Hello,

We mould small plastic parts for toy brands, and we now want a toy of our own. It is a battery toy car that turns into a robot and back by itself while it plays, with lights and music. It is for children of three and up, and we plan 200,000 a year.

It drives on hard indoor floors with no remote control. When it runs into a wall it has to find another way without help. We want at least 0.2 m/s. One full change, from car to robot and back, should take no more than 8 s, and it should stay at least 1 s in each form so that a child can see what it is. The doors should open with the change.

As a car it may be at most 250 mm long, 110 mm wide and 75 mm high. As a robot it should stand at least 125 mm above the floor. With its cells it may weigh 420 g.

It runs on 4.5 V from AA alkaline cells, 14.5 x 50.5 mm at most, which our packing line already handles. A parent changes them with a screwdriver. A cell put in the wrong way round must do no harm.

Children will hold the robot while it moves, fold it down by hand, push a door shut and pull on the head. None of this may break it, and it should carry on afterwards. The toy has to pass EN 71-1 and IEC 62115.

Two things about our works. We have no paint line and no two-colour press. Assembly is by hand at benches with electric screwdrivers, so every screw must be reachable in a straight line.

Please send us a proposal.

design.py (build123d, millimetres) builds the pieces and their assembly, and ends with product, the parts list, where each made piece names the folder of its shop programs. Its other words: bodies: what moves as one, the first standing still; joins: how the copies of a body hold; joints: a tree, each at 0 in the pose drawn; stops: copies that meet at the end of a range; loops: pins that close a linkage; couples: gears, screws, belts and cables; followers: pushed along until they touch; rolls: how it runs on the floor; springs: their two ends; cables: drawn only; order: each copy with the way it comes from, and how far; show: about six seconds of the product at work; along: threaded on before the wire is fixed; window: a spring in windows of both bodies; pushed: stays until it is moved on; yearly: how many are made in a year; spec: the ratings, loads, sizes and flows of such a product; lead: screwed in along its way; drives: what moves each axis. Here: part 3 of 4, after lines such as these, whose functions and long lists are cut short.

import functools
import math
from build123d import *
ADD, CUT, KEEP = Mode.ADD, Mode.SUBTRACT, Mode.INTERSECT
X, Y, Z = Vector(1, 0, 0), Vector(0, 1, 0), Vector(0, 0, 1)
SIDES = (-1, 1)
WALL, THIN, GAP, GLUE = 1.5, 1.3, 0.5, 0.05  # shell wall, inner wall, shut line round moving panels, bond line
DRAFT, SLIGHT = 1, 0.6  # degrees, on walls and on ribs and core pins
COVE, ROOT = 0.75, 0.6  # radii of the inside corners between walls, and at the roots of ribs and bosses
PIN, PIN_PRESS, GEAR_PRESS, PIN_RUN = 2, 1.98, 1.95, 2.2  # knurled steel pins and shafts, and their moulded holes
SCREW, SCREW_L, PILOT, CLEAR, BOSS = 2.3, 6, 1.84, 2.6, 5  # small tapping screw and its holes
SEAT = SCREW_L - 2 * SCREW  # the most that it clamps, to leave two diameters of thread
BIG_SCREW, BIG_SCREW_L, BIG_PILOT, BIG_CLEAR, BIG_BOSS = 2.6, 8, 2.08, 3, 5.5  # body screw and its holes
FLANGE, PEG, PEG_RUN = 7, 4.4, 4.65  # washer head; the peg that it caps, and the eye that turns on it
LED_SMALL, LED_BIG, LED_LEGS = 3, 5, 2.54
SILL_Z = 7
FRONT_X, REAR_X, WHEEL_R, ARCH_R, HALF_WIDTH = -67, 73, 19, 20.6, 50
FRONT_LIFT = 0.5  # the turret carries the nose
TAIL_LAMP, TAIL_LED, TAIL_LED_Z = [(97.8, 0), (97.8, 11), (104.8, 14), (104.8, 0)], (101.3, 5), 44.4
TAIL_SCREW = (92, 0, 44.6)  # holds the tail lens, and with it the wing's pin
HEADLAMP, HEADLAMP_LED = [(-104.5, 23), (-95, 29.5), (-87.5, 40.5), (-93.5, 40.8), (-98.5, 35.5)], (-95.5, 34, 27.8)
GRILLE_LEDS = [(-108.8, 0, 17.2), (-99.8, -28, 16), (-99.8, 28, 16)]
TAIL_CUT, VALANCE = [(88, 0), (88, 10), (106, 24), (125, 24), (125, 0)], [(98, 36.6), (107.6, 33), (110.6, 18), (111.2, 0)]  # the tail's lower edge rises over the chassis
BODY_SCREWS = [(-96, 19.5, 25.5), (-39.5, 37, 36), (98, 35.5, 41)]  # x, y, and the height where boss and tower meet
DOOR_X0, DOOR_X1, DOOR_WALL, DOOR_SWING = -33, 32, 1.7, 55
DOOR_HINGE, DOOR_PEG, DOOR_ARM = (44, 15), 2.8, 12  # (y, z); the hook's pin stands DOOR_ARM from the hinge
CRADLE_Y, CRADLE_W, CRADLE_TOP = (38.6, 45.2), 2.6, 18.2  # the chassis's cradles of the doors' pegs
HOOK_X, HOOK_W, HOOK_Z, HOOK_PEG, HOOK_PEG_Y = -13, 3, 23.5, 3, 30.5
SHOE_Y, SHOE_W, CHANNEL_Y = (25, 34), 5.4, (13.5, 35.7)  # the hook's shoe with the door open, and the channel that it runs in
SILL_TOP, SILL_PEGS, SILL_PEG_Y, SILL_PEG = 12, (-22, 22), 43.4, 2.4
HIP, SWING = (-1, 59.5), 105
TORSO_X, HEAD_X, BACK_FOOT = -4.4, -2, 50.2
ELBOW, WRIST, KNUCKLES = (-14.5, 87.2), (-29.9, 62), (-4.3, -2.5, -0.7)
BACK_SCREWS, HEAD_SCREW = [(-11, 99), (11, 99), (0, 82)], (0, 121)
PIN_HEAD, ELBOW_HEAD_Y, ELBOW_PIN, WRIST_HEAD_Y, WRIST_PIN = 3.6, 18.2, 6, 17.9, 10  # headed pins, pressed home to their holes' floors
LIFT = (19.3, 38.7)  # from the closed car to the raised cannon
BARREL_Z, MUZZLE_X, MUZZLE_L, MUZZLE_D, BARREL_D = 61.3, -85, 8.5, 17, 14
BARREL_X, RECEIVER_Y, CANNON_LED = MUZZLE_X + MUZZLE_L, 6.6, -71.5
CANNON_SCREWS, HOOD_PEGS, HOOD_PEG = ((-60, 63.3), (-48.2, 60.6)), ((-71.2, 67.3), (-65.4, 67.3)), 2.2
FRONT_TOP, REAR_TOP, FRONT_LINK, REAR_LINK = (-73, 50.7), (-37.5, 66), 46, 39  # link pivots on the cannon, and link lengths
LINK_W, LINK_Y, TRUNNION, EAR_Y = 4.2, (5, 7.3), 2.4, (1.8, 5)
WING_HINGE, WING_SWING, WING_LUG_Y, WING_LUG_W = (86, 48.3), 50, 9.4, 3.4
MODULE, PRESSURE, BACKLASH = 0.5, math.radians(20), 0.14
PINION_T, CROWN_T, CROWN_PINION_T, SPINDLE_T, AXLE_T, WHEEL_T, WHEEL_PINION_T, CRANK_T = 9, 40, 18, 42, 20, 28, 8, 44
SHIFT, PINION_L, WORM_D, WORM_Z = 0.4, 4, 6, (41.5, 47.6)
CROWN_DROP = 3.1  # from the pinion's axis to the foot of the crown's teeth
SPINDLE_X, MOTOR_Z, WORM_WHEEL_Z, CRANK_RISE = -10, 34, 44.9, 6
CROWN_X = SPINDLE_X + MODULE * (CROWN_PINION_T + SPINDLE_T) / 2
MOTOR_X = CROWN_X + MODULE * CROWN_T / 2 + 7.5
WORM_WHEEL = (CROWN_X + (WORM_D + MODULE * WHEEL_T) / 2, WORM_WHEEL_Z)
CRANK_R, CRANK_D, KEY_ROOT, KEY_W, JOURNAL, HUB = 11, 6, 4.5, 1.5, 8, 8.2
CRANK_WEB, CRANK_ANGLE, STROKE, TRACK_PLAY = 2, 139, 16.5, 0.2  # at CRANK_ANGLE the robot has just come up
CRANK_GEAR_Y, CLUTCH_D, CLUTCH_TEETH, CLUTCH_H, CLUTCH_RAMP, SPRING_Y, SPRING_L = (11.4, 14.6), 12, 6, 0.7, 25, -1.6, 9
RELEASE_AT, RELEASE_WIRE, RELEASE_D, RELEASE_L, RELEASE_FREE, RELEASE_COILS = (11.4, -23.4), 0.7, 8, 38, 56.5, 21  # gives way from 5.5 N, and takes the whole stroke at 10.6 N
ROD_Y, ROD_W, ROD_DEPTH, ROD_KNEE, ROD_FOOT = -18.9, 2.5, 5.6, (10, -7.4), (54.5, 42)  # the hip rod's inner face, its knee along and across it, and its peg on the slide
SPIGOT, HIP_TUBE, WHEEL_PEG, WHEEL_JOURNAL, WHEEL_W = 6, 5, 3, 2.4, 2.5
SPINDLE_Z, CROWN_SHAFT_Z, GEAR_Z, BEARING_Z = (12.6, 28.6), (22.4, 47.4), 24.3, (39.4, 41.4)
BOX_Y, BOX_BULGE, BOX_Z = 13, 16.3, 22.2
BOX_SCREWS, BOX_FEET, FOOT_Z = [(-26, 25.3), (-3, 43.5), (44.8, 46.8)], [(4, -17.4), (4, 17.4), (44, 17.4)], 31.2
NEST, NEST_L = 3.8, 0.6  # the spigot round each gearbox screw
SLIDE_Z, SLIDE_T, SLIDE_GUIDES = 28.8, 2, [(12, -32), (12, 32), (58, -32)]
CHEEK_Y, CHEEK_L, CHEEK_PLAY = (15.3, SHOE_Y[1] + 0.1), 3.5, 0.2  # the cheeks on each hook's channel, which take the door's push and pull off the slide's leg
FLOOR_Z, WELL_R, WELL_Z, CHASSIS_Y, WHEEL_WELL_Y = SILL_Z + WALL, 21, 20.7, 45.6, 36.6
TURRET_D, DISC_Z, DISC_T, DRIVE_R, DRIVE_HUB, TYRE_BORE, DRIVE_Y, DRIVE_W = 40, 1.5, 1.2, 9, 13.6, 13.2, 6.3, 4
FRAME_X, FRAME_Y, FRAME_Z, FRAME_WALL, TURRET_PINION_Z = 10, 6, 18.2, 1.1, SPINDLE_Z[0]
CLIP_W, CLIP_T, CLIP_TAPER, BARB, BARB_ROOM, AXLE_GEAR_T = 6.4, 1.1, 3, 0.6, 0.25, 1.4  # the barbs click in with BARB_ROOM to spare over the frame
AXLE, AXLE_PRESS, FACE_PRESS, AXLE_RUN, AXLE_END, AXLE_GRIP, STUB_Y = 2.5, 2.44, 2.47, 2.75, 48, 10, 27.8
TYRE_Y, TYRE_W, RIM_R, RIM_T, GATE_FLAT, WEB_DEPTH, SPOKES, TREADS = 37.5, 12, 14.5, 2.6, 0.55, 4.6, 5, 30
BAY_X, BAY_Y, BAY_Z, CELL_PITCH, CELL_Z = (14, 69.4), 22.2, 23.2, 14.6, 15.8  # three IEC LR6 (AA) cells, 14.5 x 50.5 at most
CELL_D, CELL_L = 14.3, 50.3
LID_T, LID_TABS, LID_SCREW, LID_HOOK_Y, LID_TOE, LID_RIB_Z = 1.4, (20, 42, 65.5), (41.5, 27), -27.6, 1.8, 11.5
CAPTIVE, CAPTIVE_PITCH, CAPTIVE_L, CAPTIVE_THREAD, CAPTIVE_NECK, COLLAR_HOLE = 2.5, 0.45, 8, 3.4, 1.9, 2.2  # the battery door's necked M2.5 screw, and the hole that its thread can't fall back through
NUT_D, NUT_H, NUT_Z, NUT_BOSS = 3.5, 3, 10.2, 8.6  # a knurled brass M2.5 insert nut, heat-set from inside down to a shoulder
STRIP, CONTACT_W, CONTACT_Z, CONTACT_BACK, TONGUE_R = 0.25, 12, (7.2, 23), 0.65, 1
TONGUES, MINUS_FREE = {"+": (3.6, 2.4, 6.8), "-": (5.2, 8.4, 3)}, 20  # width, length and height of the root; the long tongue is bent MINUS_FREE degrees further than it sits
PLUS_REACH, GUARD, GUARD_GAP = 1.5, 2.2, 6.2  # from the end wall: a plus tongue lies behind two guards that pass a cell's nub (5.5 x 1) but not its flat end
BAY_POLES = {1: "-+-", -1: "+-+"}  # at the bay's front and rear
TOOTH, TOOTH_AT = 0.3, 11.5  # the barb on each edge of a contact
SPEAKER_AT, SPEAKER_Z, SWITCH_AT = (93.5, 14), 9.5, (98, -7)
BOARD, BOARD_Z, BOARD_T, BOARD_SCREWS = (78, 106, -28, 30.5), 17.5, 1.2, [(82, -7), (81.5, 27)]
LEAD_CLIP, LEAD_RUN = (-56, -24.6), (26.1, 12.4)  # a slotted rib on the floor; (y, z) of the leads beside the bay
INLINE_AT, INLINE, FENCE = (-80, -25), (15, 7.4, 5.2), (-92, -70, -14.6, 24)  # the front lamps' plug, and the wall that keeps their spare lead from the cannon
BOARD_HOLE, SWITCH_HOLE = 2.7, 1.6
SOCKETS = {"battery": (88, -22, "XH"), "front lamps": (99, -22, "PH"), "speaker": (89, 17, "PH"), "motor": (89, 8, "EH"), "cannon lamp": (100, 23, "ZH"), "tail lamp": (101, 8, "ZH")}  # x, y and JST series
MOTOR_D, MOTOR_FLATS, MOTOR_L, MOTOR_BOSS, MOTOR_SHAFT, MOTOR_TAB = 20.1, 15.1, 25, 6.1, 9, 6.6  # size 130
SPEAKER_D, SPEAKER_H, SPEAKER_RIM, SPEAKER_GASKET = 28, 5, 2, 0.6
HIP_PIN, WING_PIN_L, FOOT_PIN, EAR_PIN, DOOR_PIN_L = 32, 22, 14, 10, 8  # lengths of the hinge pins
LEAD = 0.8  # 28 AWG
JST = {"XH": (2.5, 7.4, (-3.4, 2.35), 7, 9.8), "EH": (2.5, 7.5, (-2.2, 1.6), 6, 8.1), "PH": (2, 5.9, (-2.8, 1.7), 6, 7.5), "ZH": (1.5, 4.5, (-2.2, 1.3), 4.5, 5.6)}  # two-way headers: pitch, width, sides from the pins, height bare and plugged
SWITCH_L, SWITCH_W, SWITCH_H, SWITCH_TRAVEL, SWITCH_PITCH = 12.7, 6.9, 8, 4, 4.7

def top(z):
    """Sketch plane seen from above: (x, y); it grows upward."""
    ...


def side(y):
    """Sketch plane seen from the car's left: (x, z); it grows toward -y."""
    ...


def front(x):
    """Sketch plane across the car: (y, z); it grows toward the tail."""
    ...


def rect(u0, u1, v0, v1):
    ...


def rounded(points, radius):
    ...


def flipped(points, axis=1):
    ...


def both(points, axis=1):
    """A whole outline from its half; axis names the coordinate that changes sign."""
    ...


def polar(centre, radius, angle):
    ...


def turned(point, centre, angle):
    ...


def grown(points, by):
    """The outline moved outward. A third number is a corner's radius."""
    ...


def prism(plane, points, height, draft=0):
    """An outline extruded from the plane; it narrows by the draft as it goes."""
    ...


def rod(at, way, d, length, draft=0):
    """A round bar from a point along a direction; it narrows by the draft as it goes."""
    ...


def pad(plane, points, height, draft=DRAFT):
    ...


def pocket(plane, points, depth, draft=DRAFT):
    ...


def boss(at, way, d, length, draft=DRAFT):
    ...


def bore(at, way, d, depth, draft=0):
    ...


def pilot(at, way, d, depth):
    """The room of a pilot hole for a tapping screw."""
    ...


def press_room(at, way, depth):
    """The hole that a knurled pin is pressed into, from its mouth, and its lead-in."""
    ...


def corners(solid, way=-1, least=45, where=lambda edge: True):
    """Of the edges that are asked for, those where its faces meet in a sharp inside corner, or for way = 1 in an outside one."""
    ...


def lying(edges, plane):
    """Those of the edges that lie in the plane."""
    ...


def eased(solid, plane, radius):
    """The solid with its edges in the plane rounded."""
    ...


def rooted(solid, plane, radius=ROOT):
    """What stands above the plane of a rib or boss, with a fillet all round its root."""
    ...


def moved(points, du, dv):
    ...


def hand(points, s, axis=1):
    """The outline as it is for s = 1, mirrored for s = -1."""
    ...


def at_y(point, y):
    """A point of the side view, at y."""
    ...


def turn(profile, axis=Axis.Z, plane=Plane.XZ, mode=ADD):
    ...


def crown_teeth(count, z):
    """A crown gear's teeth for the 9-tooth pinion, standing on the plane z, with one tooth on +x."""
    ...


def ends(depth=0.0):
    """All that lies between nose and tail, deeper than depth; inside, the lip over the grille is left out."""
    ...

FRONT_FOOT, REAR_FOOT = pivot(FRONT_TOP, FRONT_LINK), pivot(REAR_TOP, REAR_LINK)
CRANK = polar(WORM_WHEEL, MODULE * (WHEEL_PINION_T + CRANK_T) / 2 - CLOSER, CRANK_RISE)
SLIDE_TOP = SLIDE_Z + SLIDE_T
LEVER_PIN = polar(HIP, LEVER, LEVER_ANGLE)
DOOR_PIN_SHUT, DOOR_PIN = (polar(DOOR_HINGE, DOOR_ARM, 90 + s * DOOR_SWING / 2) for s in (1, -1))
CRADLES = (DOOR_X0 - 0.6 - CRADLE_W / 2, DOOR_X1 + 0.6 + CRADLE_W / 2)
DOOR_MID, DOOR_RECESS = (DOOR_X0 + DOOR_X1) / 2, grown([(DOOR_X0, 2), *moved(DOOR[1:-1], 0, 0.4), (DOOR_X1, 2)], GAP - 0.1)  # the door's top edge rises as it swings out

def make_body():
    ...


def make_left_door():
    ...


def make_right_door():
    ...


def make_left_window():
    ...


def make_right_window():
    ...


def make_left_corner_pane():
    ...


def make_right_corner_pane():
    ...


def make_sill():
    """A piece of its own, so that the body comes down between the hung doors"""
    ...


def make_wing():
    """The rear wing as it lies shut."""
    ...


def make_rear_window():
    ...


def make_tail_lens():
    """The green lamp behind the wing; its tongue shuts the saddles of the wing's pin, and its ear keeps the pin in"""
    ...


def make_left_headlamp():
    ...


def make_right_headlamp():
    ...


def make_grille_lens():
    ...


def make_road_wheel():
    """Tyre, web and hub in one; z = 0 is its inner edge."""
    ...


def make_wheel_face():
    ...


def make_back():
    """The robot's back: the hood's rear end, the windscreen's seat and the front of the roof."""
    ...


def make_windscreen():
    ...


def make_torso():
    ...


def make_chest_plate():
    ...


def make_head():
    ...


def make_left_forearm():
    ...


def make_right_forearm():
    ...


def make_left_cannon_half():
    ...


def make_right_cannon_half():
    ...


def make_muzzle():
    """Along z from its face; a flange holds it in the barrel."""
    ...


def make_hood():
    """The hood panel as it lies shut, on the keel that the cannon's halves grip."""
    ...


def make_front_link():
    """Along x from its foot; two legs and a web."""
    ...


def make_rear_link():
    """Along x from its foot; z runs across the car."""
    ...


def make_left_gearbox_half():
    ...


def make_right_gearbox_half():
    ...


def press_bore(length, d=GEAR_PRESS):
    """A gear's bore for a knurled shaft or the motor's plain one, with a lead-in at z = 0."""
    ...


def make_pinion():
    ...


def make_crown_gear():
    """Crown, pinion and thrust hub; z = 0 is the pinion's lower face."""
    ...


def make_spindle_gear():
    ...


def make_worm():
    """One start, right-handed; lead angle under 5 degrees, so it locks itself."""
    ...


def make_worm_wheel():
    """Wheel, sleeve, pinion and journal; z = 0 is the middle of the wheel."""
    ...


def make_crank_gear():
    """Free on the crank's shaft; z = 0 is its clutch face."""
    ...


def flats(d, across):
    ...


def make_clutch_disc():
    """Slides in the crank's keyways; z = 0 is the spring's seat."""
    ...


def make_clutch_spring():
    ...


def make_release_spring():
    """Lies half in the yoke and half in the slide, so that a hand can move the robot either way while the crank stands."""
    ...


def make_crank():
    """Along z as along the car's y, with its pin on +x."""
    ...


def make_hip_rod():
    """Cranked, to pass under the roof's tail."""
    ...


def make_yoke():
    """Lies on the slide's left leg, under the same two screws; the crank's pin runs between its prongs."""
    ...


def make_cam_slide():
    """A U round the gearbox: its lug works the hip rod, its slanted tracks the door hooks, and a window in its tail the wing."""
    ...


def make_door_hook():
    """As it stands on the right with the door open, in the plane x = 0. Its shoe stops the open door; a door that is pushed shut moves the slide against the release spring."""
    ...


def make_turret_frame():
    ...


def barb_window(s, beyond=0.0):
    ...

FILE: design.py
def make_turret_disc():
    r, floor, catch = TURRET_D / 2, DISC_Z + DISC_T, FRAME_Z + BARB_ROOM
    with BuildPart() as disc:
        turn([(0, DISC_Z), (r - 0.15, DISC_Z, 2.2), (r, FLOOR_Z), (r - DISC_T, FLOOR_Z), (r - DISC_T - 0.15, floor, 1), (0, floor)])
        for s in SIDES:
            pocket(top(0), hand(rect(-7.2, 7.2, DRIVE_Y - 0.2, DRIVE_Y + DRIVE_W + 0.5), s), 4, 0)  # wheel slots
            pad(top(floor), hand(rect(-1, 1, FRAME_Y - 1.15, FRAME_Y - 0.05), s), DRIVE_R - PIN_RUN / 2 - floor, SLIGHT)  # keeps the axle in the frame
            pad(top(floor), hand(rect(FRAME_X - 3.4, FRAME_X - 2.4, -FRAME_Y + 1.25, FRAME_Y - 1.25), s, 0), 1.5, 0)  # locates the frame
            x, lean = FRAME_X + 0.1, (FRAME_Z - floor) * math.tan(math.radians(SLIGHT))
            clip = [(x, floor), (x + CLIP_T + 0.3, floor), (x + CLIP_T - lean, FRAME_Z + 2.1), (x - lean + 0.3, FRAME_Z + 2.1), (x - lean - BARB - 0.1, catch + 0.4), (x - lean - BARB - 0.1, catch), (x - lean, catch)]
            add(prism(side(4), hand(clip, s, 0), 8) & prism(top(floor), rect(-15, 15, -CLIP_W / 2, CLIP_W / 2), 20, CLIP_TAPER))
            pocket(top(0), barb_window(s), floor, 0)
    return disc.part


def make_axle_gear():
    """z = 0 is its back."""
    with BuildPart() as gear:
        boss((0, 0, 0), Z, MODULE * AXLE_T + 2.1, AXLE_GEAR_T, 0)
        add(crown_teeth(AXLE_T, AXLE_GEAR_T))
        boss((0, 0, AXLE_GEAR_T), Z, 4.4, 3, 0)
        press_bore(AXLE_GEAR_T + 3)
    return gear.part


def make_drive_wheel():
    with BuildPart() as wheel:
        turn([(0, 0), (DRIVE_HUB / 2 + 0.6, 0), (DRIVE_HUB / 2 + 0.6, 1), (DRIVE_HUB / 2, 1), (DRIVE_HUB / 2, DRIVE_W - 0.3), (DRIVE_HUB / 2 - 0.3, DRIVE_W), (DRIVE_HUB / 2 - 1.3, DRIVE_W), (DRIVE_HUB / 2 - 1.4, WALL), (2.4, WALL), (2.3, DRIVE_W), (0, DRIVE_W)])
        press_bore(DRIVE_W)
    return wheel.part


def make_drive_tyre():
    with BuildPart() as tyre:
        turn([(TYRE_BORE / 2, 0), (DRIVE_R, 0, 1), (DRIVE_R, DRIVE_W - 1, 1), (TYRE_BORE / 2, DRIVE_W - 1)])
    return tyre.part


def shaft_profile(d, length, head=0.0):
    """(radius, z) of a wire shaft with broken ends, and a head 1 high under z = 0 if it has one."""
    start = [(0, -1), (head / 2 - 0.3, -1), (head / 2, -0.7), (head / 2, 0), (d / 2, 0)] if head else [(0, 0), (d / 2 - 0.25, 0), (d / 2, 0.3)]
    return [*start, (d / 2, length - 0.3), (d / 2 - 0.25, length), (0, length)]


SHAFTS = {"spindle": (PIN, SPINDLE_Z[1] - SPINDLE_Z[0]), "crown_shaft": (PIN, CROWN_SHAFT_Z[1] - CROWN_SHAFT_Z[0]), "drive_axle": (PIN, 2 * (DRIVE_Y + DRIVE_W)),
          "rear_axle": (AXLE, 2 * AXLE_END), "stub_axle": (AXLE, AXLE_END - STUB_Y, 4.5), "wrist_pin": (PIN, WRIST_PIN, PIN_HEAD), "elbow_pin": (PIN, ELBOW_PIN, PIN_HEAD)}


def shaft(name):
    with BuildPart() as wire:
        turn(shaft_profile(*SHAFTS[name]))
    return wire.part


def make_spindle():
    return shaft("spindle")


def make_crown_shaft():
    return shaft("crown_shaft")


def make_drive_axle():
    return shaft("drive_axle")


def make_rear_axle():
    return shaft("rear_axle")


def make_stub_axle():
    return shaft("stub_axle")


def make_wrist_pin():
    return shaft("wrist_pin")


def make_elbow_pin():
    return shaft("elbow_pin")


# ---- Chassis and electrics
BAY = rect(*BAY_X, -BAY_Y, BAY_Y)
BAY_MID, BAY_TOP, TOWER_BORE = sum(BAY_X) / 2, BAY_Z + THIN, 5.6
LID = [(BAY_X[0] - 1, LID_HOOK_Y, 1), (BAY_X[1] + 2, LID_HOOK_Y, 1), (BAY_X[1] + 2, BAY_Y + 2, 2), (LID_SCREW[0] + 7, BAY_Y + 2), (LID_SCREW[0] + 4, LID_SCREW[1] + 4, 2), (LID_SCREW[0] - 4, LID_SCREW[1] + 4, 2), (LID_SCREW[0] - 7, BAY_Y + 2), (BAY_X[0] - 1, BAY_Y + 2, 2)]
GUIDE_TOPS = [(x, y, SLIDE_TOP + SLIDE_T * (y < 0) + 0.2) for x, y in SLIDE_GUIDES]  # the left ones guide the yoke too
LUGS = [(FRONT_X, WHEEL_R + FRONT_LIFT, STUB_Y + 1.3, AXLE_RUN), (FRONT_X, WHEEL_R + FRONT_LIFT, WHEEL_WELL_Y - 1.2, AXLE_RUN), (REAR_X, WHEEL_R, WHEEL_WELL_Y - 1.2, AXLE_RUN), (*FRONT_FOOT, LINK_Y[0] - 1.3, PIN_PRESS)]  # x, z, y, hole
TAG_Y, TAG_W, TAG_TOP = CELL_PITCH + CONTACT_W / 2 - 1.4, 2.8, 27.4
SOUND_HOLES = [(0, 0), *(polar((0, 0), 4.6, 60 * k) for k in range(6)), *(polar((0, 0), 9, 30 * k + 15) for k in range(12))]


def bay_end(points, s):
    """(from the end wall, y) at the bay's front, s = 1; the rear is the same turned half round."""
    return [(BAY_MID - s * (BAY_MID - BAY_X[0] - u), s * y) for u, y in points]


def tower_bore(x, y, z, wall=0.0):
    return rod((x, y, z - WALL + wall), -Z, TOWER_BORE + 2 * wall, z - WALL + wall - SILL_Z + 0.5, -SLIGHT)

def make_chassis():
    towers, floor = [(x, s * y, z) for x, y, z in BODY_SCREWS for s in SIDES], top(FLOOR_Z)
    plan = both([(-118, 0), (-118, 48), (-89, 46.5), (-88, WHEEL_WELL_Y), (-46, WHEEL_WELL_Y), (-45.5, CHASSIS_Y), (51.5, CHASSIS_Y), (52, WHEEL_WELL_Y), *VALANCE])
    with BuildPart() as chassis:
        pad(top(SILL_Z), plan, WALL, 0)
        add(ends(WALL + 0.2) + prism(top(0), rect(0, 120, -50, 50), 20), mode=KEEP)
        add(eased(rod((SPINDLE_X, 0, SILL_Z), Z, 2 * (WELL_R + WALL) + 0.5, BOX_Z - SILL_Z, DRAFT), top(BOX_Z), WALL + COVE))
        add(eased(prism(top(SILL_Z), rounded(grown(BAY, WALL + 0.2), 2.5), BAY_TOP - SILL_Z, SLIGHT), top(BAY_TOP), THIN + COVE))
        pad(top(SILL_Z), rect(SPINDLE_X, BAY_X[0], -9, 9), BOX_Z - SILL_Z, SLIGHT)  # joins well and bay
        channels, cheeks = [], []
        for s in SIDES:
            for way in SIDES:  # the door hook's channel: a wall, the ledge that the shoe runs on, and the post that stops it
                near, wall = HOOK_X + way * (HOOK_W / 2 + 0.3), HOOK_X + way * (SHOE_W / 2 + 0.2)
                back, foot = wall + way * THIN, wall + way * CHEEK_L
                start = [(back, CHEEK_Y[0]), (foot, CHEEK_Y[0]), (foot, CHANNEL_Y[0])] if way < 0 else [(back, CHANNEL_Y[0])]
                tops = [rect(near, back, CHEEK_Y[1], CHANNEL_Y[1])] + [rect(wall, foot, CHANNEL_Y[0], CHEEK_Y[0])] * (way < 0)  # both posts and the front wall's inner end rise beside the slide
                cheeks += [prism(top(SLIDE_Z), hand(outline, s), SLIDE_T, SLIGHT) for outline in tops]
                channels += [prism(top(SLIDE_Z), hand([(wall, CHANNEL_Y[0]), (wall, CHEEK_Y[1]), (near, CHEEK_Y[1]), (near, CHANNEL_Y[1]), (back, CHANNEL_Y[1]), *start], s), SILL_Z - SLIDE_Z, -SLIGHT),
                             prism(top(HOOK_Z), hand(rect(near, wall + way * 0.5, CHANNEL_Y[0] + 0.3, SHOE_Y[1] + 0.5), s), SILL_Z - HOOK_Z, -SLIGHT)]
        add([*channels, *[rod((x, y, FOOT_Z), -Z, BOSS - 0.4, FOOT_Z - SILL_Z, -SLIGHT) for x, y in BOX_FEET]])
        fillet(corners(chassis.part, where=lambda e: abs((e % 0.5).Z) > 0.9 and (e @ 0.5).Z < WELL_Z - 2 and abs((e @ 0.5).Y) < SHOE_Y[0]), ROOT)  # up the well and the bay
        inside = corners(chassis.part)
        fillet(lying(inside, floor) + lying(inside, top(BAY_TOP)), COVE)
        valance = both([(90, VALANCE[0][1]), *VALANCE])
        rim = prism(floor, valance, 18, SLIGHT) - eased(prism(floor, rounded(grown(valance, -WALL), 1.5), 19, -SLIGHT), floor, COVE)
        add(rim & prism(side(50), moved([(VALANCE[0][0], 0), (VALANCE[0][0], 17.8), *TAIL_CUT[2:]], 0, -0.2), 100))
        tubes = [rod((x, y, z), -Z, TOWER_BORE + 2 * THIN, z - SILL_Z, -SLIGHT) for x, y, z in towers]
        add([solid for tower in tubes for solid in (tower, rooted(tower, floor, COVE) & prism(floor, plan, 1))])
        posts, holes = [], []
        for s in SIDES:
            for x, z, y, hole in LUGS:
                lug = prism(side(s * y + 3), [(x - 4.2, SILL_Z), (x + 4.2, SILL_Z), (x + hole / 2 + 1.4, z + hole / 2 + 1.4, hole / 2 + 1.2), (x - hole / 2 - 1.4, z + hole / 2 + 1.4, hole / 2 + 1.2)], 6)
                posts += [rooted(lug & prism(top(SILL_Z), rect(x - 6, x + 6, s * y - 1.15, s * y + 1.15), 20, SLIGHT), floor) & prism(floor, plan, 20)]
                holes += press_room((x, s * y - 1.05, z), Y, 3) if hole == PIN_PRESS and s < 0 else [rod((x, s * y - 2, z), Y, hole, 4)]
            for x in SILL_PEGS:
                posts += [rod((DOOR_MID + x, s * SILL_PEG_Y, FLOOR_Z), Z, SILL_PEG, THIN), rod((DOOR_MID + x, s * SILL_PEG_Y, FLOOR_Z + THIN), Z, SILL_PEG, 0.5, 30)]
            (y, z), gape = DOOR_HINGE, DOOR_PEG / 2 + 0.1
            for x in CRADLES:  # open outward; the door's weight on its hook pulls the pegs home
                posts += [prism(top(CRADLE_TOP), hand(rect(x - CRADLE_W / 2 + 0.1, x + CRADLE_W / 2 - 0.1, *CRADLE_Y), s), SILL_Z - CRADLE_TOP, -SLIGHT)]
                holes += [prism(front(x - 2), hand([(y - gape, z - gape, gape - 0.05), (y + 3, z - gape - 0.15), (y + 3, z + gape + 0.15), (y - gape, z + gape, gape - 0.05)], s, 0), 4)]
            (y, z), x = LEAD_RUN, CRADLES[1]  # a rib ties the rear cradle to the bay, and its slot holds the lamps' leads
            for y0, y1, high in ((BAY_Y + 1, CRADLE_Y[0] + 0.5, z - LEAD - 0.2), (BAY_Y + 1, y - LEAD / 2 - 0.1, z + 2.4), (y + LEAD / 2 + 0.1, CRADLE_Y[0] + 0.5, z + 2.4)):
                posts += [prism(top(high), hand(rect(x - 0.55, x + 0.55, y0, y1), s), SILL_Z - high, -SLIGHT)]
        for x, y, z in GUIDE_TOPS:
            posts += [rooted(rod((x, y, SLIDE_Z), -Z, 6.2, SLIDE_Z - SILL_Z, -SLIGHT), floor), rod((x, y, SLIDE_Z), Z, PEG, z - SLIDE_Z, SLIGHT)]
            holes += [pilot((x, y, z), -Z, PILOT, SCREW_L + 0.8)]
        posts += [rooted(prism(top(SLIDE_Z), rect(53, 54.2, 28.5, 34.5), SILL_Z - SLIDE_Z, -SLIGHT), floor)]  # rest under the slide's right leg
        posts += [rooted(rod((*LID_SCREW, SILL_Z), Z, NUT_BOSS, NUT_Z + NUT_H - SILL_Z, DRAFT), floor)]
        holes += [*[pilot((x, y, FOOT_Z), -Z, PILOT, SCREW_L - 0.8) for x, y in BOX_FEET], rod((*LID_SCREW, NUT_Z), Z, NUT_D, NUT_H + 1), rod((*LID_SCREW, SILL_Z), Z, CAPTIVE + 0.5, NUT_Z)]
        posts += [prism(top(SILL_Z), grown(LID, THIN), -LID_T) - prism(top(SILL_Z), grown(LID, 0.2), -LID_T)]  # the battery door lies flush in this rim
        for s in SIDES:
            posts += [prism(floor, moved(rect(-0.6, 0.6, s * LEAD / 2, s * 2.7), *LEAD_CLIP), 4, DRAFT), prism(floor, moved(rect(-4, 4, s * (INLINE[1] / 2 + GLUE), s * (INLINE[1] / 2 + 1.1)), *INLINE_AT), 3)]
        posts += [rooted(prism(top(FENCE[3]), rect(*FENCE[:2], FENCE[2], FENCE[2] + 0.9), SILL_Z - FENCE[3], -SLIGHT), floor)]
        posts += [rooted(rod((x, y, BOARD_Z), -Z, BOSS - 0.4, BOARD_Z - SILL_Z, -DRAFT), floor) for x, y in BOARD_SCREWS]
        holes += [pilot((x, y, BOARD_Z), -Z, PILOT, SCREW_L + 1) for x, y in BOARD_SCREWS]
        posts += [rooted(rod((x, y, BOARD_Z), -Z, 2, BOARD_Z - SILL_Z, -DRAFT), floor) for x, y in ((80, -26.5), (103.5, -26), (104, -13))]  # rests under the board
        add(posts + cheeks)
        add(rooted(rod((*SPEAKER_AT, SILL_Z), Z, SPEAKER_D + 2.4, SPEAKER_Z + 1.2 - SILL_Z), floor))
        holes += [rod((*SPEAKER_AT, SPEAKER_Z), Z, SPEAKER_D + 0.2, 2), rod((*SPEAKER_AT, FLOOR_Z), Z, SPEAKER_D - 2 * SPEAKER_RIM, 2), *[rod((x, y, SILL_Z - 2), Z, 2.6, 4) for x, y in moved(SOUND_HOLES, *SPEAKER_AT)]]
        add([*holes, prism(top(SILL_Z - 1), moved(rect(-4.5, 4.5, -2, 2), *SWITCH_AT), 4)], mode=CUT)
        add([eased(rod((SPINDLE_X, 0, SILL_Z), Z, 2 * WELL_R + 0.5, WELL_Z - SILL_Z, DRAFT), top(WELL_Z), COVE), rod((SPINDLE_X, 0, WELL_Z), Z, SPIGOT + 0.05, 3),
             eased(prism(top(SILL_Z), grown(BAY, 0.17), BAY_Z - SILL_Z, SLIGHT), top(BAY_Z), ROOT)], mode=CUT)
        ribs, holes = [], []
        for s in SIDES:  # ribs between the contacts, with lips that hold them against the end walls
            for y0, y1, lip0, lip1 in ((-BAY_Y - 0.3, -CELL_PITCH - CONTACT_W / 2, 0, 1), (CONTACT_W / 2, CELL_PITCH - CONTACT_W / 2, 1, 1), (CELL_PITCH + CONTACT_W / 2, BAY_Y + 0.3, 1, 0)):
                rib = [(-0.5, y0), (1, y0), (1, y0 - 1.2 * lip0), (2, y0 - 1.2 * lip0), (2, y1 + 1.2 * lip1), (1, y1 + 1.2 * lip1), (1, y1), (-0.5, y1)]
                ribs += [prism(top(BAY_Z), bay_end([p for k, p in enumerate(rib) if p != rib[k - 1] and (lip0 or k != 1) and (lip1 or k != 5)], s), CONTACT_Z[0] + 5 - BAY_Z, SLIGHT)]
            for k, pole in zip((-1, 0, 1), BAY_POLES[s]):
                y = k * CELL_PITCH
                ribs += [prism(top(BAY_Z), bay_end(rect(-0.5, CONTACT_BACK + 0.04, y - 2, y + 2), s), CONTACT_Z[0] - BAY_Z, SLIGHT)]  # backs the contact
                ribs += [prism(top(BAY_Z), bay_end(rect(1, GUARD, y + way * GUARD_GAP / 2, y + way * (CONTACT_W / 2 + 0.5)), s), CONTACT_Z[0] + 5.2 - BAY_Z, SLIGHT) for way in SIDES * (pole == "+")]
                for along, across in ((0.5, 3), (3, 0.5))[:1 + (pole == "+")]:  # the polarity signs that IEC 62115 asks for
                    holes += [prism(top(BAY_Z), bay_end(rect(9 - along, 9 + along, y - across, y + across), s), 0.3)]
            holes += [prism(top(BAY_Z - 1), bay_end(rect(0, 1, TAG_Y - TAG_W / 2 - 0.3, TAG_Y + TAG_W / 2), s), 4)]
            ribs += [rooted(prism(top(BAY_Z), hand(rect(BAY_X[0] + 8, BAY_X[1] - 8, CELL_PITCH / 2 - 0.7, CELL_PITCH / 2 + 0.7), s), -4.4, SLIGHT), -top(BAY_Z))]  # divider between two cells
        add(ribs)
        holes += [prism(top(SILL_Z - 1), rect(x - 3.3, x + 3.3, LID_HOOK_Y - 0.15, -BAY_Y - 1.9), 4) for x in LID_TABS]
        holes += [hole for x, y, z in towers for hole in (tower_bore(x, y, z), rod((x, y, z - 2), Z, BIG_CLEAR, 3))]
        add([*holes, *[rod((x, y, SILL_Z), Z, 4, z - SILL_Z - SCREW_L - 2, SLIGHT) for x, y, z in GUIDE_TOPS]], mode=CUT)
    return chassis.part


def make_battery_door():
    """Its three hooks go in first, and it swings up into its rim. The screw rolls its way through the collar once, and then stays in the door."""
    y, z = LID_HOOK_Y, SILL_Z - LID_T
    with BuildPart() as lid:
        pad(top(z), LID, LID_T, 0)
        for x in LID_TABS:
            pad(top(SILL_Z), rect(x - 0.5, x + 0.5, -BAY_Y + 1.1, BAY_Y - 1.1), CELL_Z - CELL_D / 2 - SILL_Z, 0)  # the cells lie on these ribs
        for at in (s * y for s in SIDES for y in (CELL_PITCH / 2, BAY_Y - 1.1)):
            pad(top(SILL_Z), rect(BAY_X[0] + 3, BAY_X[1] - 3, at - 0.6, at + 0.6), LID_RIB_Z - SILL_Z, SLIGHT)
        fillet(lying(corners(lid.part), top(SILL_Z)), ROOT)
        add([prism(front(x - 3), [(y, SILL_Z), (y, FLOOR_Z + GLUE), (y - LID_TOE, FLOOR_Z + GLUE), (y - LID_TOE, FLOOR_Z + 0.9), (y, FLOOR_Z + THIN), (y + 1.3, FLOOR_Z + THIN), (y + 1.6, SILL_Z)], 6) for x in LID_TABS])
        bore((*LID_SCREW, z - 1), Z, COLLAR_HOLE, 4)
    return lid.part


CONTACT_H, TONGUE_CUT = CONTACT_Z[1] - CONTACT_Z[0], 0.8
REACH = {"+": PLUS_REACH, "-": BAY_X[1] - BAY_X[0] - CELL_L - PLUS_REACH}  # the long tongue springs together with the frame round it, and presses on every LR6 cell from 49.2 to 50.5
TONGUE_ANGLE = {pole: math.degrees(math.asin((REACH[pole] - CONTACT_BACK - STRIP - 0.03) / length)) for pole, (_, length, _) in TONGUES.items()}
TONGUE_ARC = {pole: math.radians(angle) * (TONGUE_R + STRIP / 2) for pole, angle in TONGUE_ANGLE.items()}


def tooth(x, s):
    """A barb on the edge at x; it bites into the bay's rib."""
    return [(x, TOOTH_AT), (x + s * TOOTH, TOOTH_AT), (x, TOOTH_AT + 2)]


def contact_outline(tongues, tag):
    """A contact in the flat: x across, y up from its lower edge."""
    x0, x1 = tongues[0][0] - CONTACT_W / 2, tongues[-1][0] + CONTACT_W / 2
    upper = [(x1, TAG_TOP - CONTACT_Z[0]), (x1 - TAG_W, TAG_TOP - CONTACT_Z[0]), (x1 - TAG_W, CONTACT_H)] if tag else [(x1, CONTACT_H)]
    return [(x0, 0), (x1, 0), *tooth(x1, 1), *upper, (x0, CONTACT_H), *tooth(x0, -1)[::-1]]


def tongue_cut(x, pole):
    """The U that frees a tongue."""
    width, length, root = TONGUES[pole]
    a, b, tip = width / 2, width / 2 + TONGUE_CUT, root + TONGUE_ARC[pole] + length
    return moved([(-b, root - 0.4), (-a, root - 0.4), (-a, tip), (a, tip), (a, root - 0.4), (b, root - 0.4), (b, tip + TONGUE_CUT), (-b, tip + TONGUE_CUT)], x, 0)


def contact(tongues, tag):
    with BuildPart() as strip:
        pad(top(0), contact_outline(tongues, tag), STRIP, 0)
        for x, pole in tongues:
            (width, length, root), a = TONGUES[pole], TONGUE_ANGLE[pole]
            centre = (root, STRIP + TONGUE_R)
            pocket(top(-1), tongue_cut(x, pole), 2, 0)
            pocket(top(-1), rect(x - width / 2 - 0.1, x + width / 2 + 0.1, root, root + TONGUE_ARC[pole] + length + 0.1), 2, 0)
            with BuildSketch(front(x)):
                with BuildLine():
                    for r in (TONGUE_R, TONGUE_R + STRIP):
                        CenterArc(centre, r, -90, a)
                    inner, outer = polar(centre, TONGUE_R, a - 90), polar(centre, TONGUE_R + STRIP, a - 90)
                    Polyline(inner, polar(inner, length, a), polar(outer, length, a), outer)
                    Line((root, 0), (root, STRIP))
                make_face()
            extrude(amount=width / 2, both=True)
    return strip.part


END_TONGUES = {s: [(0, poles[2])] for s, poles in BAY_POLES.items()}
BRIDGE_TONGUES = {s: [(way * CELL_PITCH / 2, pole) for way, pole in zip(SIDES, poles)] for s, poles in BAY_POLES.items()}


def make_minus_contact():
    return contact(END_TONGUES[1], True)


def make_plus_contact():
    return contact(END_TONGUES[-1], True)


def make_front_bridge():
    return contact(BRIDGE_TONGUES[1], False)


def make_rear_bridge():
    return contact(BRIDGE_TONGUES[-1], False)


def make_sound_board():
    with BuildPart() as board:
        pad(top(0), rect(*BOARD), BOARD_T, 0)
        with Locations(*BOARD_SCREWS):
            Cylinder(BOARD_HOLE / 2, 10, mode=CUT)
        with Locations(*[(SWITCH_AT[0] + k * SWITCH_PITCH, SWITCH_AT[1]) for k in (-1, 0, 1)]):
            Cylinder(SWITCH_HOLE / 2, 10, mode=CUT)
    return board.part


# ---- Bought parts
def tapping_screw(d, length, head):
    with BuildPart() as screw:
        turn([(0, -length), (0.1 * d, -length), (d / 2, 0.8 * d - length), (d / 2, 0), (head / 2, 0), (head / 2, 0.3 * d), (0.95 * d - 0.01, 0.3 * d + 0.1), (0.95 * d - 0.01, 0.5 * d), (0.63 * d, 0.83 * d), (0, 0.83 * d)])
        for way in (X, Y):  # cross recess
            pocket(Plane((0, 0, 0.83 * d), way, Z), rect(-0.45 * d, 0.45 * d, -0.1 * d, 0.1 * d), -0.4 * d, 0)
    return screw.part


def make_screw():
    return tapping_screw(SCREW, SCREW_L, 1.9 * SCREW)


def make_washer_screw():
    return tapping_screw(SCREW, SCREW_L, FLANGE)


def make_body_screw():
    return tapping_screw(BIG_SCREW, BIG_SCREW_L, 1.9 * BIG_SCREW)


def make_captive_screw():
    r, neck, start = CAPTIVE / 2, CAPTIVE_NECK / 2, CAPTIVE_THREAD - CAPTIVE_L
    with BuildPart() as screw:
        turn([(0, -CAPTIVE_L), (neck, -CAPTIVE_L), (r, 0.3 - CAPTIVE_L), (r, start), (neck, start), (neck, 0), (CAPTIVE, 0), (CAPTIVE, 1), (1.5, 2.1), (0, 2.1)])
        for way in (X, Y):  # cross recess
            pocket(Plane((0, 0, 2.1), way, Z), rect(-1.2, 1.2, -0.25, 0.25), -1.1, 0)
    return screw.part


def make_nut():
    with BuildPart() as nut:
        turn(rect(CAPTIVE / 2, NUT_D / 2, -NUT_H, 0))
    return nut.part


def make_dowel(length):
    with BuildPart() as dowel:
        Cylinder(PIN / 2, length, align=(Align.CENTER, Align.CENTER, Align.MIN))
        chamfer(dowel.edges().filter_by(GeomType.CIRCLE), 0.2)
    return dowel.part


def make_led(d):
    """The flange stands on z = 0; the legs are cut short for the leads."""
    high = 1.72 * d if d == LED_BIG else 5.1
    with BuildPart() as led:
        turn([(0, 0), (d / 2 + 0.4, 0), (d / 2 + 0.4, 1), (d / 2, 1), (d / 2, high, d / 2 - 0.15), (0, high)])
        with GridLocations(LED_LEGS, 0, 2, 1):
            Box(0.5, 0.5, 2, align=(Align.CENTER, Align.CENTER, Align.MAX))
    return led.part


def make_cell():
    with BuildPart() as cell:
        turn([(0, 0), (CELL_D / 2, 0, 0.5), (CELL_D / 2, CELL_L - 1.2, 0.5), (2.55, CELL_L - 1.2), (2.55, CELL_L), (0, CELL_L)])
    return cell.part


def make_motor():
    with BuildPart() as motor:
        extrude(flats(MOTOR_D, MOTOR_FLATS), 5 - MOTOR_L, Z)
        fillet(motor.faces().sort_by(Axis.Z)[-1].edges(), 0.9)
        extrude(top(5 - MOTOR_L) * flats(MOTOR_D - 1, MOTOR_FLATS - 1), -5, Z)  # end cap
        boss((0, 0, 0), Z, MOTOR_BOSS, 1.6, 0)
        boss((0, 0, -MOTOR_L), -Z, MOTOR_BOSS, 1.5, 0)
        bore((0, 0, -2.6), Z, PIN + 0.04, 5)
        with Locations((-MOTOR_TAB, 0, -MOTOR_L), (MOTOR_TAB, 0, -MOTOR_L)):
            Box(0.4, 2, 3, align=(Align.CENTER, Align.CENTER, Align.MAX))
    return motor.part


def make_motor_shaft():
    with BuildPart() as axle:
        boss((0, 0, -2.5), Z, PIN, MOTOR_SHAFT + 2.5, 0)
        chamfer(axle.edges().group_by(Axis.Z)[-1], 0.2)
    return axle.part


def make_speaker():
    """Gasket, cone, basket and magnet; the sound goes to -z."""
    r = SPEAKER_D / 2
    with BuildPart() as speaker:
        turn([(0, 1.1), (4.8, 1.9), (r - SPEAKER_RIM, SPEAKER_GASKET), (r - SPEAKER_RIM, 0), (r, 0), (r, SPEAKER_GASKET + 0.5), (r - 2.3, SPEAKER_GASKET + 0.5), (r - 2.6, 3.1), (6.75, 3.1), (6.75, SPEAKER_H, 0.5), (0, SPEAKER_H)])
        pad(top(3.1), rect(-2.6, 2.6, -10.7, -7.1), 0.6, 0)  # solder pads
    return speaker.part


def make_switch():
    with BuildPart() as switch:
        pad(top(0), rect(-SWITCH_L / 2, SWITCH_L / 2, -SWITCH_W / 2, SWITCH_W / 2), SWITCH_H, 0)
        pocket(top(SWITCH_H - 1), rect(-2.1 - SWITCH_TRAVEL / 2, 2.1 + SWITCH_TRAVEL / 2, -1.6, 1.6), 2, 0)
        with Locations(*[(k * SWITCH_PITCH, 0, -1.2) for k in (-1, 0, 1)]):
            Box(1.2, 0.4, 4)
    return switch.part


def make_switch_lever():
    with BuildPart() as lever:
        pad(top(SWITCH_H - 0.95), rect(-2 - SWITCH_TRAVEL / 2, 2 - SWITCH_TRAVEL / 2, -1.5, 1.5), 4.95, 0)
    return lever.part


def make_connector(series):
    """A keyed two-way header of that JST series with its plug."""
    _, width, (y0, y1), bare, plugged = JST[series]
    with BuildPart() as connector:
        pad(top(0), rect(-width / 2, width / 2, y0, y1), bare, 0)
        pad(top(bare), rect(0.05 - width / 2, width / 2 - 0.05, y0 + 0.5, y1 - 0.4), plugged - bare, 0)
    return connector.part


def make_inline_plug():
    """A keyed two-way socket on leads, with its plug."""
    length, width, height = INLINE
    with BuildPart() as plug:
        pad(top(0), rect(1.5 - length / 2, length / 2, -width / 2, width / 2), height, 0)
        pad(front(-length / 2), rect(-2.9, 2.9, 0.8, height - 0.8), 1.5, 0)
    return plug.part


# ---- Where the copies stand
HOME = Rot(0, 0, 90)


def world(v):
    """A point or direction of the car in the product's frame."""
    return [round(c, 4) for c in (HOME * Location(Vector(v))).position]


def on(at, way=Z, across=None):
    """Puts a piece's origin at a point, its z along way, and its x along across."""
    return HOME * Plane(at, across if across is not None else (Y if abs(Vector(way).X) > 0.9 else X), way).location


def on_y(point, y, angle=0.0, s=1):
    """The same with z along s * y, and x at an angle in the side view."""
    return on(at_y(point, y), Y * s, at_y(polar((0, 0), 1, angle), 0))


def swung(at, axis, angle):
    return HOME * Location(at) * Location((0, 0, 0), axis, angle) * Location(-Vector(at))


def heading(a, b):
    return math.degrees(math.atan2(b[1] - a[1], b[0] - a[0]))


def door_open(s):
    return swung((0, s * DOOR_HINGE[0], DOOR_HINGE[1]), X, -s * DOOR_SWING)


def contact_at(y, s):
    """Against the bay's front wall, s = 1, or its rear wall."""
    return on((*bay_end([(CONTACT_BACK, y)], s)[0], CONTACT_Z[0]), X * s, Y * s)


def socket_at(name):
    return on((*SOCKETS[name][:2], BOARD_TOP))


WHEEL_ANGLE = CRANK_RISE - (0.5 - (CRANK_RISE + 180 - CRANK_ANGLE) * CRANK_T / 360) * 360 / WHEEL_PINION_T  # tooth in gap with the crank gear
WORM_MID = sum(WORM_Z) / 2
WORM_ANGLE = -360 * ((WORM_WHEEL_Z - WORM_MID) / (math.pi * MODULE) + (180 - WHEEL_ANGLE) * WHEEL_T / 360 - 0.5)
WING_OPEN = swung(at_y(WING_HINGE, 0), Y, WING_SWING)
ROAD_WHEELS = [(x, z, s) for x, z in ((FRONT_X, WHEEL_R + FRONT_LIFT), (REAR_X, WHEEL_R)) for s in SIDES]
BOARD_TOP = BOARD_Z + BOARD_T

if __name__ == "__main__":
    screw, washer_screw, body_screw, led, cell = make_screw(), make_washer_screw(), make_body_screw(), make_led(LED_SMALL), make_cell()
    road_wheel, wheel_face, stub_axle, sill, pinion = make_road_wheel(), make_wheel_face(), make_stub_axle(), make_sill(), make_pinion()
    door_hook, door_pin, drive_wheel, drive_tyre = make_door_hook(), make_dowel(DOOR_PIN_L), make_drive_wheel(), make_drive_tyre()
    connector, lamp_connector = make_connector("PH"), make_connector("ZH")
    wrist_pin, elbow_pin, motor_at, switch_at = make_wrist_pin(), make_elbow_pin(), on((MOTOR_X, 0, MOTOR_Z), -X), on((*SWITCH_AT, BOARD_Z), -Z)
    assembly = Compound(children=[
        HOME * make_chassis(),  # Chassis-1
        HOME * make_body(),  # Body-1
        *[on((DOOR_MID, 0, 0), Z, X * s) * sill for s in SIDES],  # Sill
        door_open(-1) * make_left_door(),  # Left door-1
        door_open(1) * make_right_door(),  # Right door-1
        door_open(-1) * make_left_window(),  # Left window-1
        door_open(1) * make_right_window(),  # Right window-1
        *[on((HOOK_X - DOOR_PIN_L / 2, s * DOOR_PIN[0], DOOR_PIN[1]), X) * door_pin for s in SIDES],  # Door pin
        *[on((HOOK_X, 0, 0), Z, X * s) * door_hook for s in SIDES],  # Door hook
        WING_OPEN * make_wing(),  # Wing-1
        on_y(WING_HINGE, -WING_PIN_L / 2) * make_dowel(WING_PIN_L),  # Wing pin-1
        HOME * make_rear_window(),  # Rear window-1
        HOME * make_left_corner_pane(),  # Left corner pane-1
        HOME * make_right_corner_pane(),  # Right corner pane-1
        HOME * make_tail_lens(),  # Tail lens-1
        HOME * make_left_headlamp(),  # Left headlamp lens-1
        HOME * make_right_headlamp(),  # Right headlamp lens-1
        HOME * make_grille_lens(),  # Grille lens-1
        *[on_y((x, z), s * TYRE_Y, 0, s) * road_wheel for x, z, s in ROAD_WHEELS],  # Road wheel
        *[on_y((x, z), s * (TYRE_Y + TYRE_W - RIM_T), 90 + s * 90 - 8, s) * wheel_face for x, z, s in ROAD_WHEELS],  # Wheel face
        *[on_y((x, z), s * STUB_Y, 0, s) * stub_axle for x, z, s in ROAD_WHEELS[:2]],  # Stub axle
        on_y((REAR_X, WHEEL_R), -SHAFTS["rear_axle"][1] / 2) * make_rear_axle(),  # Rear axle-1
        HOME * make_back(),  # Robot back-1
        HOME * make_windscreen(),  # Windscreen-1
        HOME * make_torso(),  # Torso-1
        HOME * make_chest_plate(),  # Chest plate-1
        HOME * make_head(),  # Head-1
        on_y(HIP, -HIP_PIN / 2) * make_dowel(HIP_PIN),  # Hip pin-1
        HOME * make_left_forearm(),  # Left forearm-1
        HOME * make_right_forearm(),  # Right forearm-1
        *[on_y(WRIST, s * WRIST_HEAD_Y, 0, -s) * wrist_pin for s in SIDES],  # Wrist pin
        *[on_y(ELBOW, s * ELBOW_HEAD_Y, 0, s) * elbow_pin for s in SIDES],  # Elbow pin
        HOME * make_left_cannon_half(),  # Left cannon half-1
        HOME * make_right_cannon_half(),  # Right cannon half-1
        on((MUZZLE_X, 0, BARREL_Z), X) * make_muzzle(),  # Muzzle-1
        on(at_y(LIFT, 0)) * make_hood(),  # Hood-1
        on(at_y(FRONT_FOOT, 0), at_y(polar((0, 0), 1, heading(FRONT_FOOT, FRONT_TOP) + 90), 0), at_y(FRONT_TOP, 0) - at_y(FRONT_FOOT, 0)) * make_front_link(),  # Front link-1
        on_y(FRONT_FOOT, -FOOT_PIN / 2) * make_dowel(FOOT_PIN),  # Link pin-1
        on_y(REAR_FOOT, 0, heading(REAR_FOOT, REAR_TOP)) * make_rear_link(),  # Rear link-1
        on_y(REAR_FOOT, -EAR_PIN / 2) * make_dowel(EAR_PIN),  # Rear link pin-1
        HOME * make_left_gearbox_half(),  # Left gearbox half-1
        HOME * make_right_gearbox_half(),  # Right gearbox half-1
        motor_at * make_motor(),  # Motor-1
        motor_at * make_motor_shaft(),  # Motor shaft-1
        on((MOTOR_X - MOTOR_SHAFT + PINION_L, 0, MOTOR_Z), -X, Z) * pinion,  # Pinion-1
        on((SPINDLE_X, 0, TURRET_PINION_Z + PINION_L), -Z, -Y) * pinion,  # Pinion-2
        on((CROWN_X, 0, GEAR_Z)) * make_crown_gear(),  # Crown gear-1
        on((CROWN_X, 0, CROWN_SHAFT_Z[0])) * make_crown_shaft(),  # Crown shaft-1
        on((CROWN_X, 0, WORM_MID)) * Rot(0, 0, WORM_ANGLE) * make_worm(),  # Worm-1
        on((SPINDLE_X, 0, GEAR_Z)) * Rot(0, 0, 180 / SPINDLE_T) * make_spindle_gear(),  # Spindle gear-1
        on((SPINDLE_X, 0, SPINDLE_Z[0])) * make_spindle(),  # Spindle-1
        on_y(WORM_WHEEL, 0, WHEEL_ANGLE) * make_worm_wheel(),  # Worm wheel-1
        on_y(CRANK, 0, CRANK_ANGLE) * make_crank(),  # Crank-1
        on_y(CRANK, CRANK_GEAR_Y[0], CRANK_ANGLE) * make_crank_gear(),  # Crank gear-1
        on_y(CRANK, SPRING_Y + SPRING_L, CRANK_ANGLE) * make_clutch_disc(),  # Clutch disc-1
        on_y(CRANK, SPRING_Y) * make_clutch_spring(),  # Clutch spring-1
        on_y(LEVER_PIN, ROD_Y, heading(LEVER_PIN, ROD_FOOT), -1) * make_hip_rod(),  # Hip rod-1
        HOME * make_yoke(),  # Yoke-1
        on((*RELEASE_AT, SLIDE_TOP), X) * make_release_spring(),  # Release spring-1
        HOME * make_cam_slide(),  # Cam slide-1
        on((SPINDLE_X, 0, 0)) * make_turret_frame(),  # Turret frame-1
        on((SPINDLE_X, 0, 0)) * make_turret_disc(),  # Turret disc-1
        on_y((SPINDLE_X, DRIVE_R), CROWN_DROP + AXLE_GEAR_T, 90, -1) * make_axle_gear(),  # Axle gear-1

        on_y((SPINDLE_X, DRIVE_R), -DRIVE_Y - DRIVE_W) * make_drive_axle(),  # Drive axle-1
        *[on_y((SPINDLE_X, DRIVE_R), s * DRIVE_Y, 0, s) * drive_wheel for s in SIDES],  # Drive wheel
        *[on_y((SPINDLE_X, DRIVE_R), s * (DRIVE_Y + 1), 0, s) * drive_tyre for s in SIDES],  # Drive tyre
        HOME * make_battery_door(),  # Battery door-1
        contact_at(CELL_PITCH, 1) * make_minus_contact(),  # Minus contact-1
        contact_at(CELL_PITCH, -1) * make_plus_contact(),  # Plus contact-1
        contact_at(-CELL_PITCH / 2, 1) * make_front_bridge(),  # Front bridge contact-1
        contact_at(-CELL_PITCH / 2, -1) * make_rear_bridge(),  # Rear bridge contact-1
        *[on((BAY_X[s < 0] + s * REACH["-"], k * CELL_PITCH, CELL_Z), X * s) * cell for k, s in ((-1, 1), (0, -1), (1, 1))],  # Cell
        on((0, 0, BOARD_Z)) * make_sound_board(),  # Sound board-1
        switch_at * make_switch(),  # Slide switch-1
        switch_at * make_switch_lever(),  # Switch lever-1
        socket_at("battery") * make_connector("XH"),  # Battery connector-1
        socket_at("motor") * make_connector("EH"),  # Motor connector-1
        *[socket_at(name) * connector for name in ("front lamps", "speaker")],  # Connector
        *[socket_at(name) * lamp_connector for name in ("cannon lamp", "tail lamp")],  # Lamp connector
        on((*INLINE_AT, FLOOR_Z + GLUE)) * make_inline_plug(),  # In-line plug-1
        on((*SPEAKER_AT, SPEAKER_Z), Z, -Y) * make_speaker(),  # Speaker-1
        *[on(Vector(at) + X, -X, Z) * led for at in GRILLE_LEDS],  # Blue LED
        *[on((HEADLAMP_LED[0], s * HEADLAMP_LED[1], HEADLAMP_LED[2] - 1), Z, Y) * led for s in SIDES],  # Blue LED
        on((*TAIL_LED, TAIL_LED_Z - 1), Z, Y) * led,  # Green LED-1
        on((CANNON_LED + 1, 0, BARREL_Z), -X, Z) * make_led(LED_BIG),  # Yellow LED-1
        *[on((x, s * y, z - WALL), -Z) * body_screw for x, y, z in BODY_SCREWS for s in SIDES],  # Body screw
        *[on_y(at, NEST_L + SEAT) * screw for at in BOX_SCREWS],  # Gearbox screw
        *[on((TORSO_X + THIN, *at), X) * screw for at in BACK_SCREWS],  # Robot screw
        on((HEAD_X + THIN, *HEAD_SCREW), X) * screw,  # Robot screw-4
        *[on_y(at, s * (NEST_L + SEAT), 0, s) * screw for at, s in zip(CANNON_SCREWS, SIDES)],  # Cannon screw
        *[on((*at, BOARD_TOP)) * screw for at in BOARD_SCREWS],  # Board screw
        on((*LID_SCREW, SILL_Z - LID_T), -Z) * make_captive_screw(),  # Battery door screw-1
        on((*LID_SCREW, NUT_Z + NUT_H)) * make_nut(),  # Battery door nut-1
        on(Vector(TAIL_SCREW) - Z * THIN, -Z) * screw,  # Lens screw-1
        *[on((*at, FOOT_Z + SEAT)) * washer_screw for at in BOX_FEET],  # Foot screw
        *[on(at) * washer_screw for at in GUIDE_TOPS],  # Guide screw
        *[on_y(at, ROD_Y - ROD_W - 0.2, 0, -1) * washer_screw for at in (LEVER_PIN, ROD_FOOT)],  # Pivot screw
        on_y(CRANK, BOX_BULGE + 0.2) * washer_screw,  # Clutch screw-1
    ])


RED, BLUE, GREY, BLACK, WHITE = "#d4141e plastic", "#1c3aa0 plastic", "#b4b6b8 plastic", "black plastic", "white plastic"


def copies(name, *numbers):
    return [f"{name}-{n}" for n in numbers or (1,)]


def ones(*names):
    return [f"{name}-1" for name in names]


def made(folder, material, finish, **more):
    return {"folder": folder, "material": material, "finish": finish, **more}


def joint(kind, name, base, body, at, axis, span=None, play=0.0):
    reach = {"range": [round(span[0] - play, 1), round(span[1] + play, 1)]} if span else {}
    return {"name": name, "type": kind, "on": base, "moves": body, "at": world(at), "axis": world(axis), **reach}


def hinge(name, base, body, at, axis, span=None):
    """The slide's stroke sets each span; half a degree is added for play."""
    return joint("hinge", name, base, body, at, axis, span, 0.5)


def loop(first, second, at, axis, along=None):
    return {"between": [first, second], "at": world(at), "axis": world(axis), **({"type": "slot", "along": world(along)} if along else {})}


def slide(name, body, at, axis, span, play=0.1):
    return joint("slide", name, "frame", body, at, axis, span, play)


def listed(names):
    return names if isinstance(names, list) else [names if names[0] == "@" or names[-1].isdigit() else f"{names}-1"]


def put(names, way, travel):
    return {"put": listed(names), "from": world(way), "travel": travel}


def led_in(names, *moves):
    return {"put": listed(names), "path": [world(move) for move in moves]}


def swung_in(names, at, axis, angle, way, travel):
    return {**put(names, way, travel), "turn": {"at": world(at), "axis": world(axis), "angle": angle}}


def group(name, base, *steps):
    return {"group": name, "steps": [{"put": listed(base)}, *steps]}


def each(name, count, way, travel):
    return put(copies(name, *range(1, count + 1)), way, travel)


def running(before, crank, swivel):
    spindle = crank * CRANK_T / WHEEL_PINION_T * WHEEL_T * CROWN_PINION_T / SPINDLE_T
    travel = min(max(STROKE / 2 + CRANK_R * math.cos(math.radians(CRANK_ANGLE + crank)), 0), STROKE)
    return {"move": {"crank": -crank, "cam slide": round(travel, 2), "turret swivel": round(swivel - spindle, 1)}, "seconds": round((crank - before) / CRANK_SPEED, 2), "steady": True}


def lead(colour, *points):
    """A stranded lead through (body, point) pairs or points on the frame; it leaves each toward the next."""
    stations = [p if isinstance(p[0], str) else ("frame", p) for p in points]
    spots = [Vector(p) for _, p in stations]
    ways = [((spots[min(k + 1, len(spots) - 1)] - p).normalized() if k < len(spots) - 1 else Vector()) + ((p - spots[k - 1]).normalized() if k else Vector()) for k, p in enumerate(spots)]
    return {"d": LEAD, "finish": f"{colour} plastic", "through": [[body, world(p), world(way.normalized())] for (body, _), p, way in zip(stations, spots, ways)]}


WASHER_SCREW = {"bought": "washer-head tapping screw 2.3 x 6, head 7", "material": "steel", "finish": "zinc steel", "grams": 0.5, "threads": [{"male": True, "d": SCREW, "pitch": -1, "from": [0, 0, 0], "to": [0, 0, -SCREW_L]}]}
MOTOR, SWITCH = "small brushed DC motor 130, 6 V, 12500 rpm", "slide switch SPDT, 12.7 x 6.9, 4 mm travel, lever 4"
MOTOR_RPM = 6800  # under load, on the 4 V that cells and fuses leave
LIFT_RATIO = CROWN_T / PINION_T * WHEEL_T * CRANK_T / WHEEL_PINION_T
CRANK_SPEED = 6 * MOTOR_RPM / LIFT_RATIO  # degrees a second
CYCLE = (0, 82, 106, 131, 156, 180, 195, 240, 262, 286, 311, 336, 360)  # the crank's angles: robot, shutting, car, opening
ELBOW_SHUT, WRIST_SHUT = turned(ELBOW, HIP, SWING), moved([WRIST], -LIFT[0], -LIFT[1])[0]
ELBOW_SWING = (heading(ELBOW, WRIST) + SWING - heading(ELBOW_SHUT, WRIST_SHUT)) % 360
FRONT_SWING, REAR_SWING = (2 * math.degrees(math.asin(math.hypot(*LIFT) / 2 / length)) for length in (FRONT_LINK, REAR_LINK))
NAMED_SIDES = ((-1, "left", 1), (1, "right", 2))
HEADERS = [*ones("Battery connector", "Motor connector"), *copies("Connector", 1, 2), *copies("Lamp connector", 1, 2)]


def plug(name, k):
    """A lead's way up out of one of a connector's two poles."""
    x, y, series = SOCKETS[name]
    pitch, *_, plugged = JST[series]
    return [(x + k * pitch / 2, y - 0.5, BOARD_TOP + plugged + up) for up in (0, 1)]


def run(points, k, by=Z):
    """One of two leads that lie side by side."""
    return [tuple(Vector(p) + by * (k * (LEAD + 0.15) / 2)) for p in points]


def grille_leg(n, k, s):
    """The side of a grille lamp's leg that faces s * y, and the lead's way off it."""
    x, y, z = GRILLE_LEDS[n]
    return [(x + 2.4, y + s * reach, z + k * LED_LEGS / 2) for reach in (0.25, 2.6)]


def on_link(u, k, v=-THIN / 2 - LEAD * 0.6):
    """On the front link, u from its foot; v is below its web's middle."""
    point = turned((FRONT_FOOT[0] + u, FRONT_FOOT[1] + v), FRONT_FOOT, heading(FRONT_FOOT, FRONT_TOP))
    return "front link", at_y(point, k * (LEAD + 0.05) / 2)


def on_cannon(k, *points):
    return [("cannon", at_y(point, k * (LEAD + 0.05) / 2)) for point in points]


def inline(s, k):
    """A lead's way out of the in-line plug's front end, s = -1, or its rear end."""
    return [(INLINE_AT[0] + s * (INLINE[0] / 2 + out), INLINE_AT[1] + k, FLOOR_Z + INLINE[2] / 2) for out in (0, 1)]


POLES, TAG_Z = ((-1, "red"), (1, "black")), TAG_TOP - 1.2
ROUND_HOOK = [(CRADLES[1], *LEAD_RUN), (16, LEAD_RUN[0], 12), (7, 27, 10.4), (0, 32, 9.6), (-6.5, 37, 9.6), (-19.5, 37, 9.6)]
LEFT_FLOOR = [(92, -32.5, 31), (83, -31.5, 22), (76, -29.5, 14), *flipped([(68, 26.6, LEAD_RUN[1]), (54, *LEAD_RUN), *ROUND_HOOK]), (-34, -29.5, 9.6), (-48, LEAD_CLIP[1], 9.6), (*LEAD_CLIP, 9.6)]
RIGHT_FLOOR = [(93, 31, 32), (85, 32.6, 24), (78, 31.8, 15.5), (68, 27, 14), (54, 26.2, 15.5), (41, 26.2, 15.4), (37, LEAD_RUN[0], 14), *ROUND_HOOK, (-28, 31, 9.6), (-34, 20, 9.6), (-37, 9, 12)]
NOSE_LOOP = [(-91, -25, 15), (-89.5, -23.5, 22), (-83, -20.5, 25), (-75, -21.5, 25), (-73, -27, 23.5), (-77, -32, 21), (-84, -32, 17.5), (-89.5, -28.8, 16)]  # slack to plug it in with the body lifted 60
PIVOT_LOOP = [polar(FRONT_TOP, 2.4, angle) for angle in (160, 95)]  # round the front link's top pivot, where the swing doesn't change the leads' length
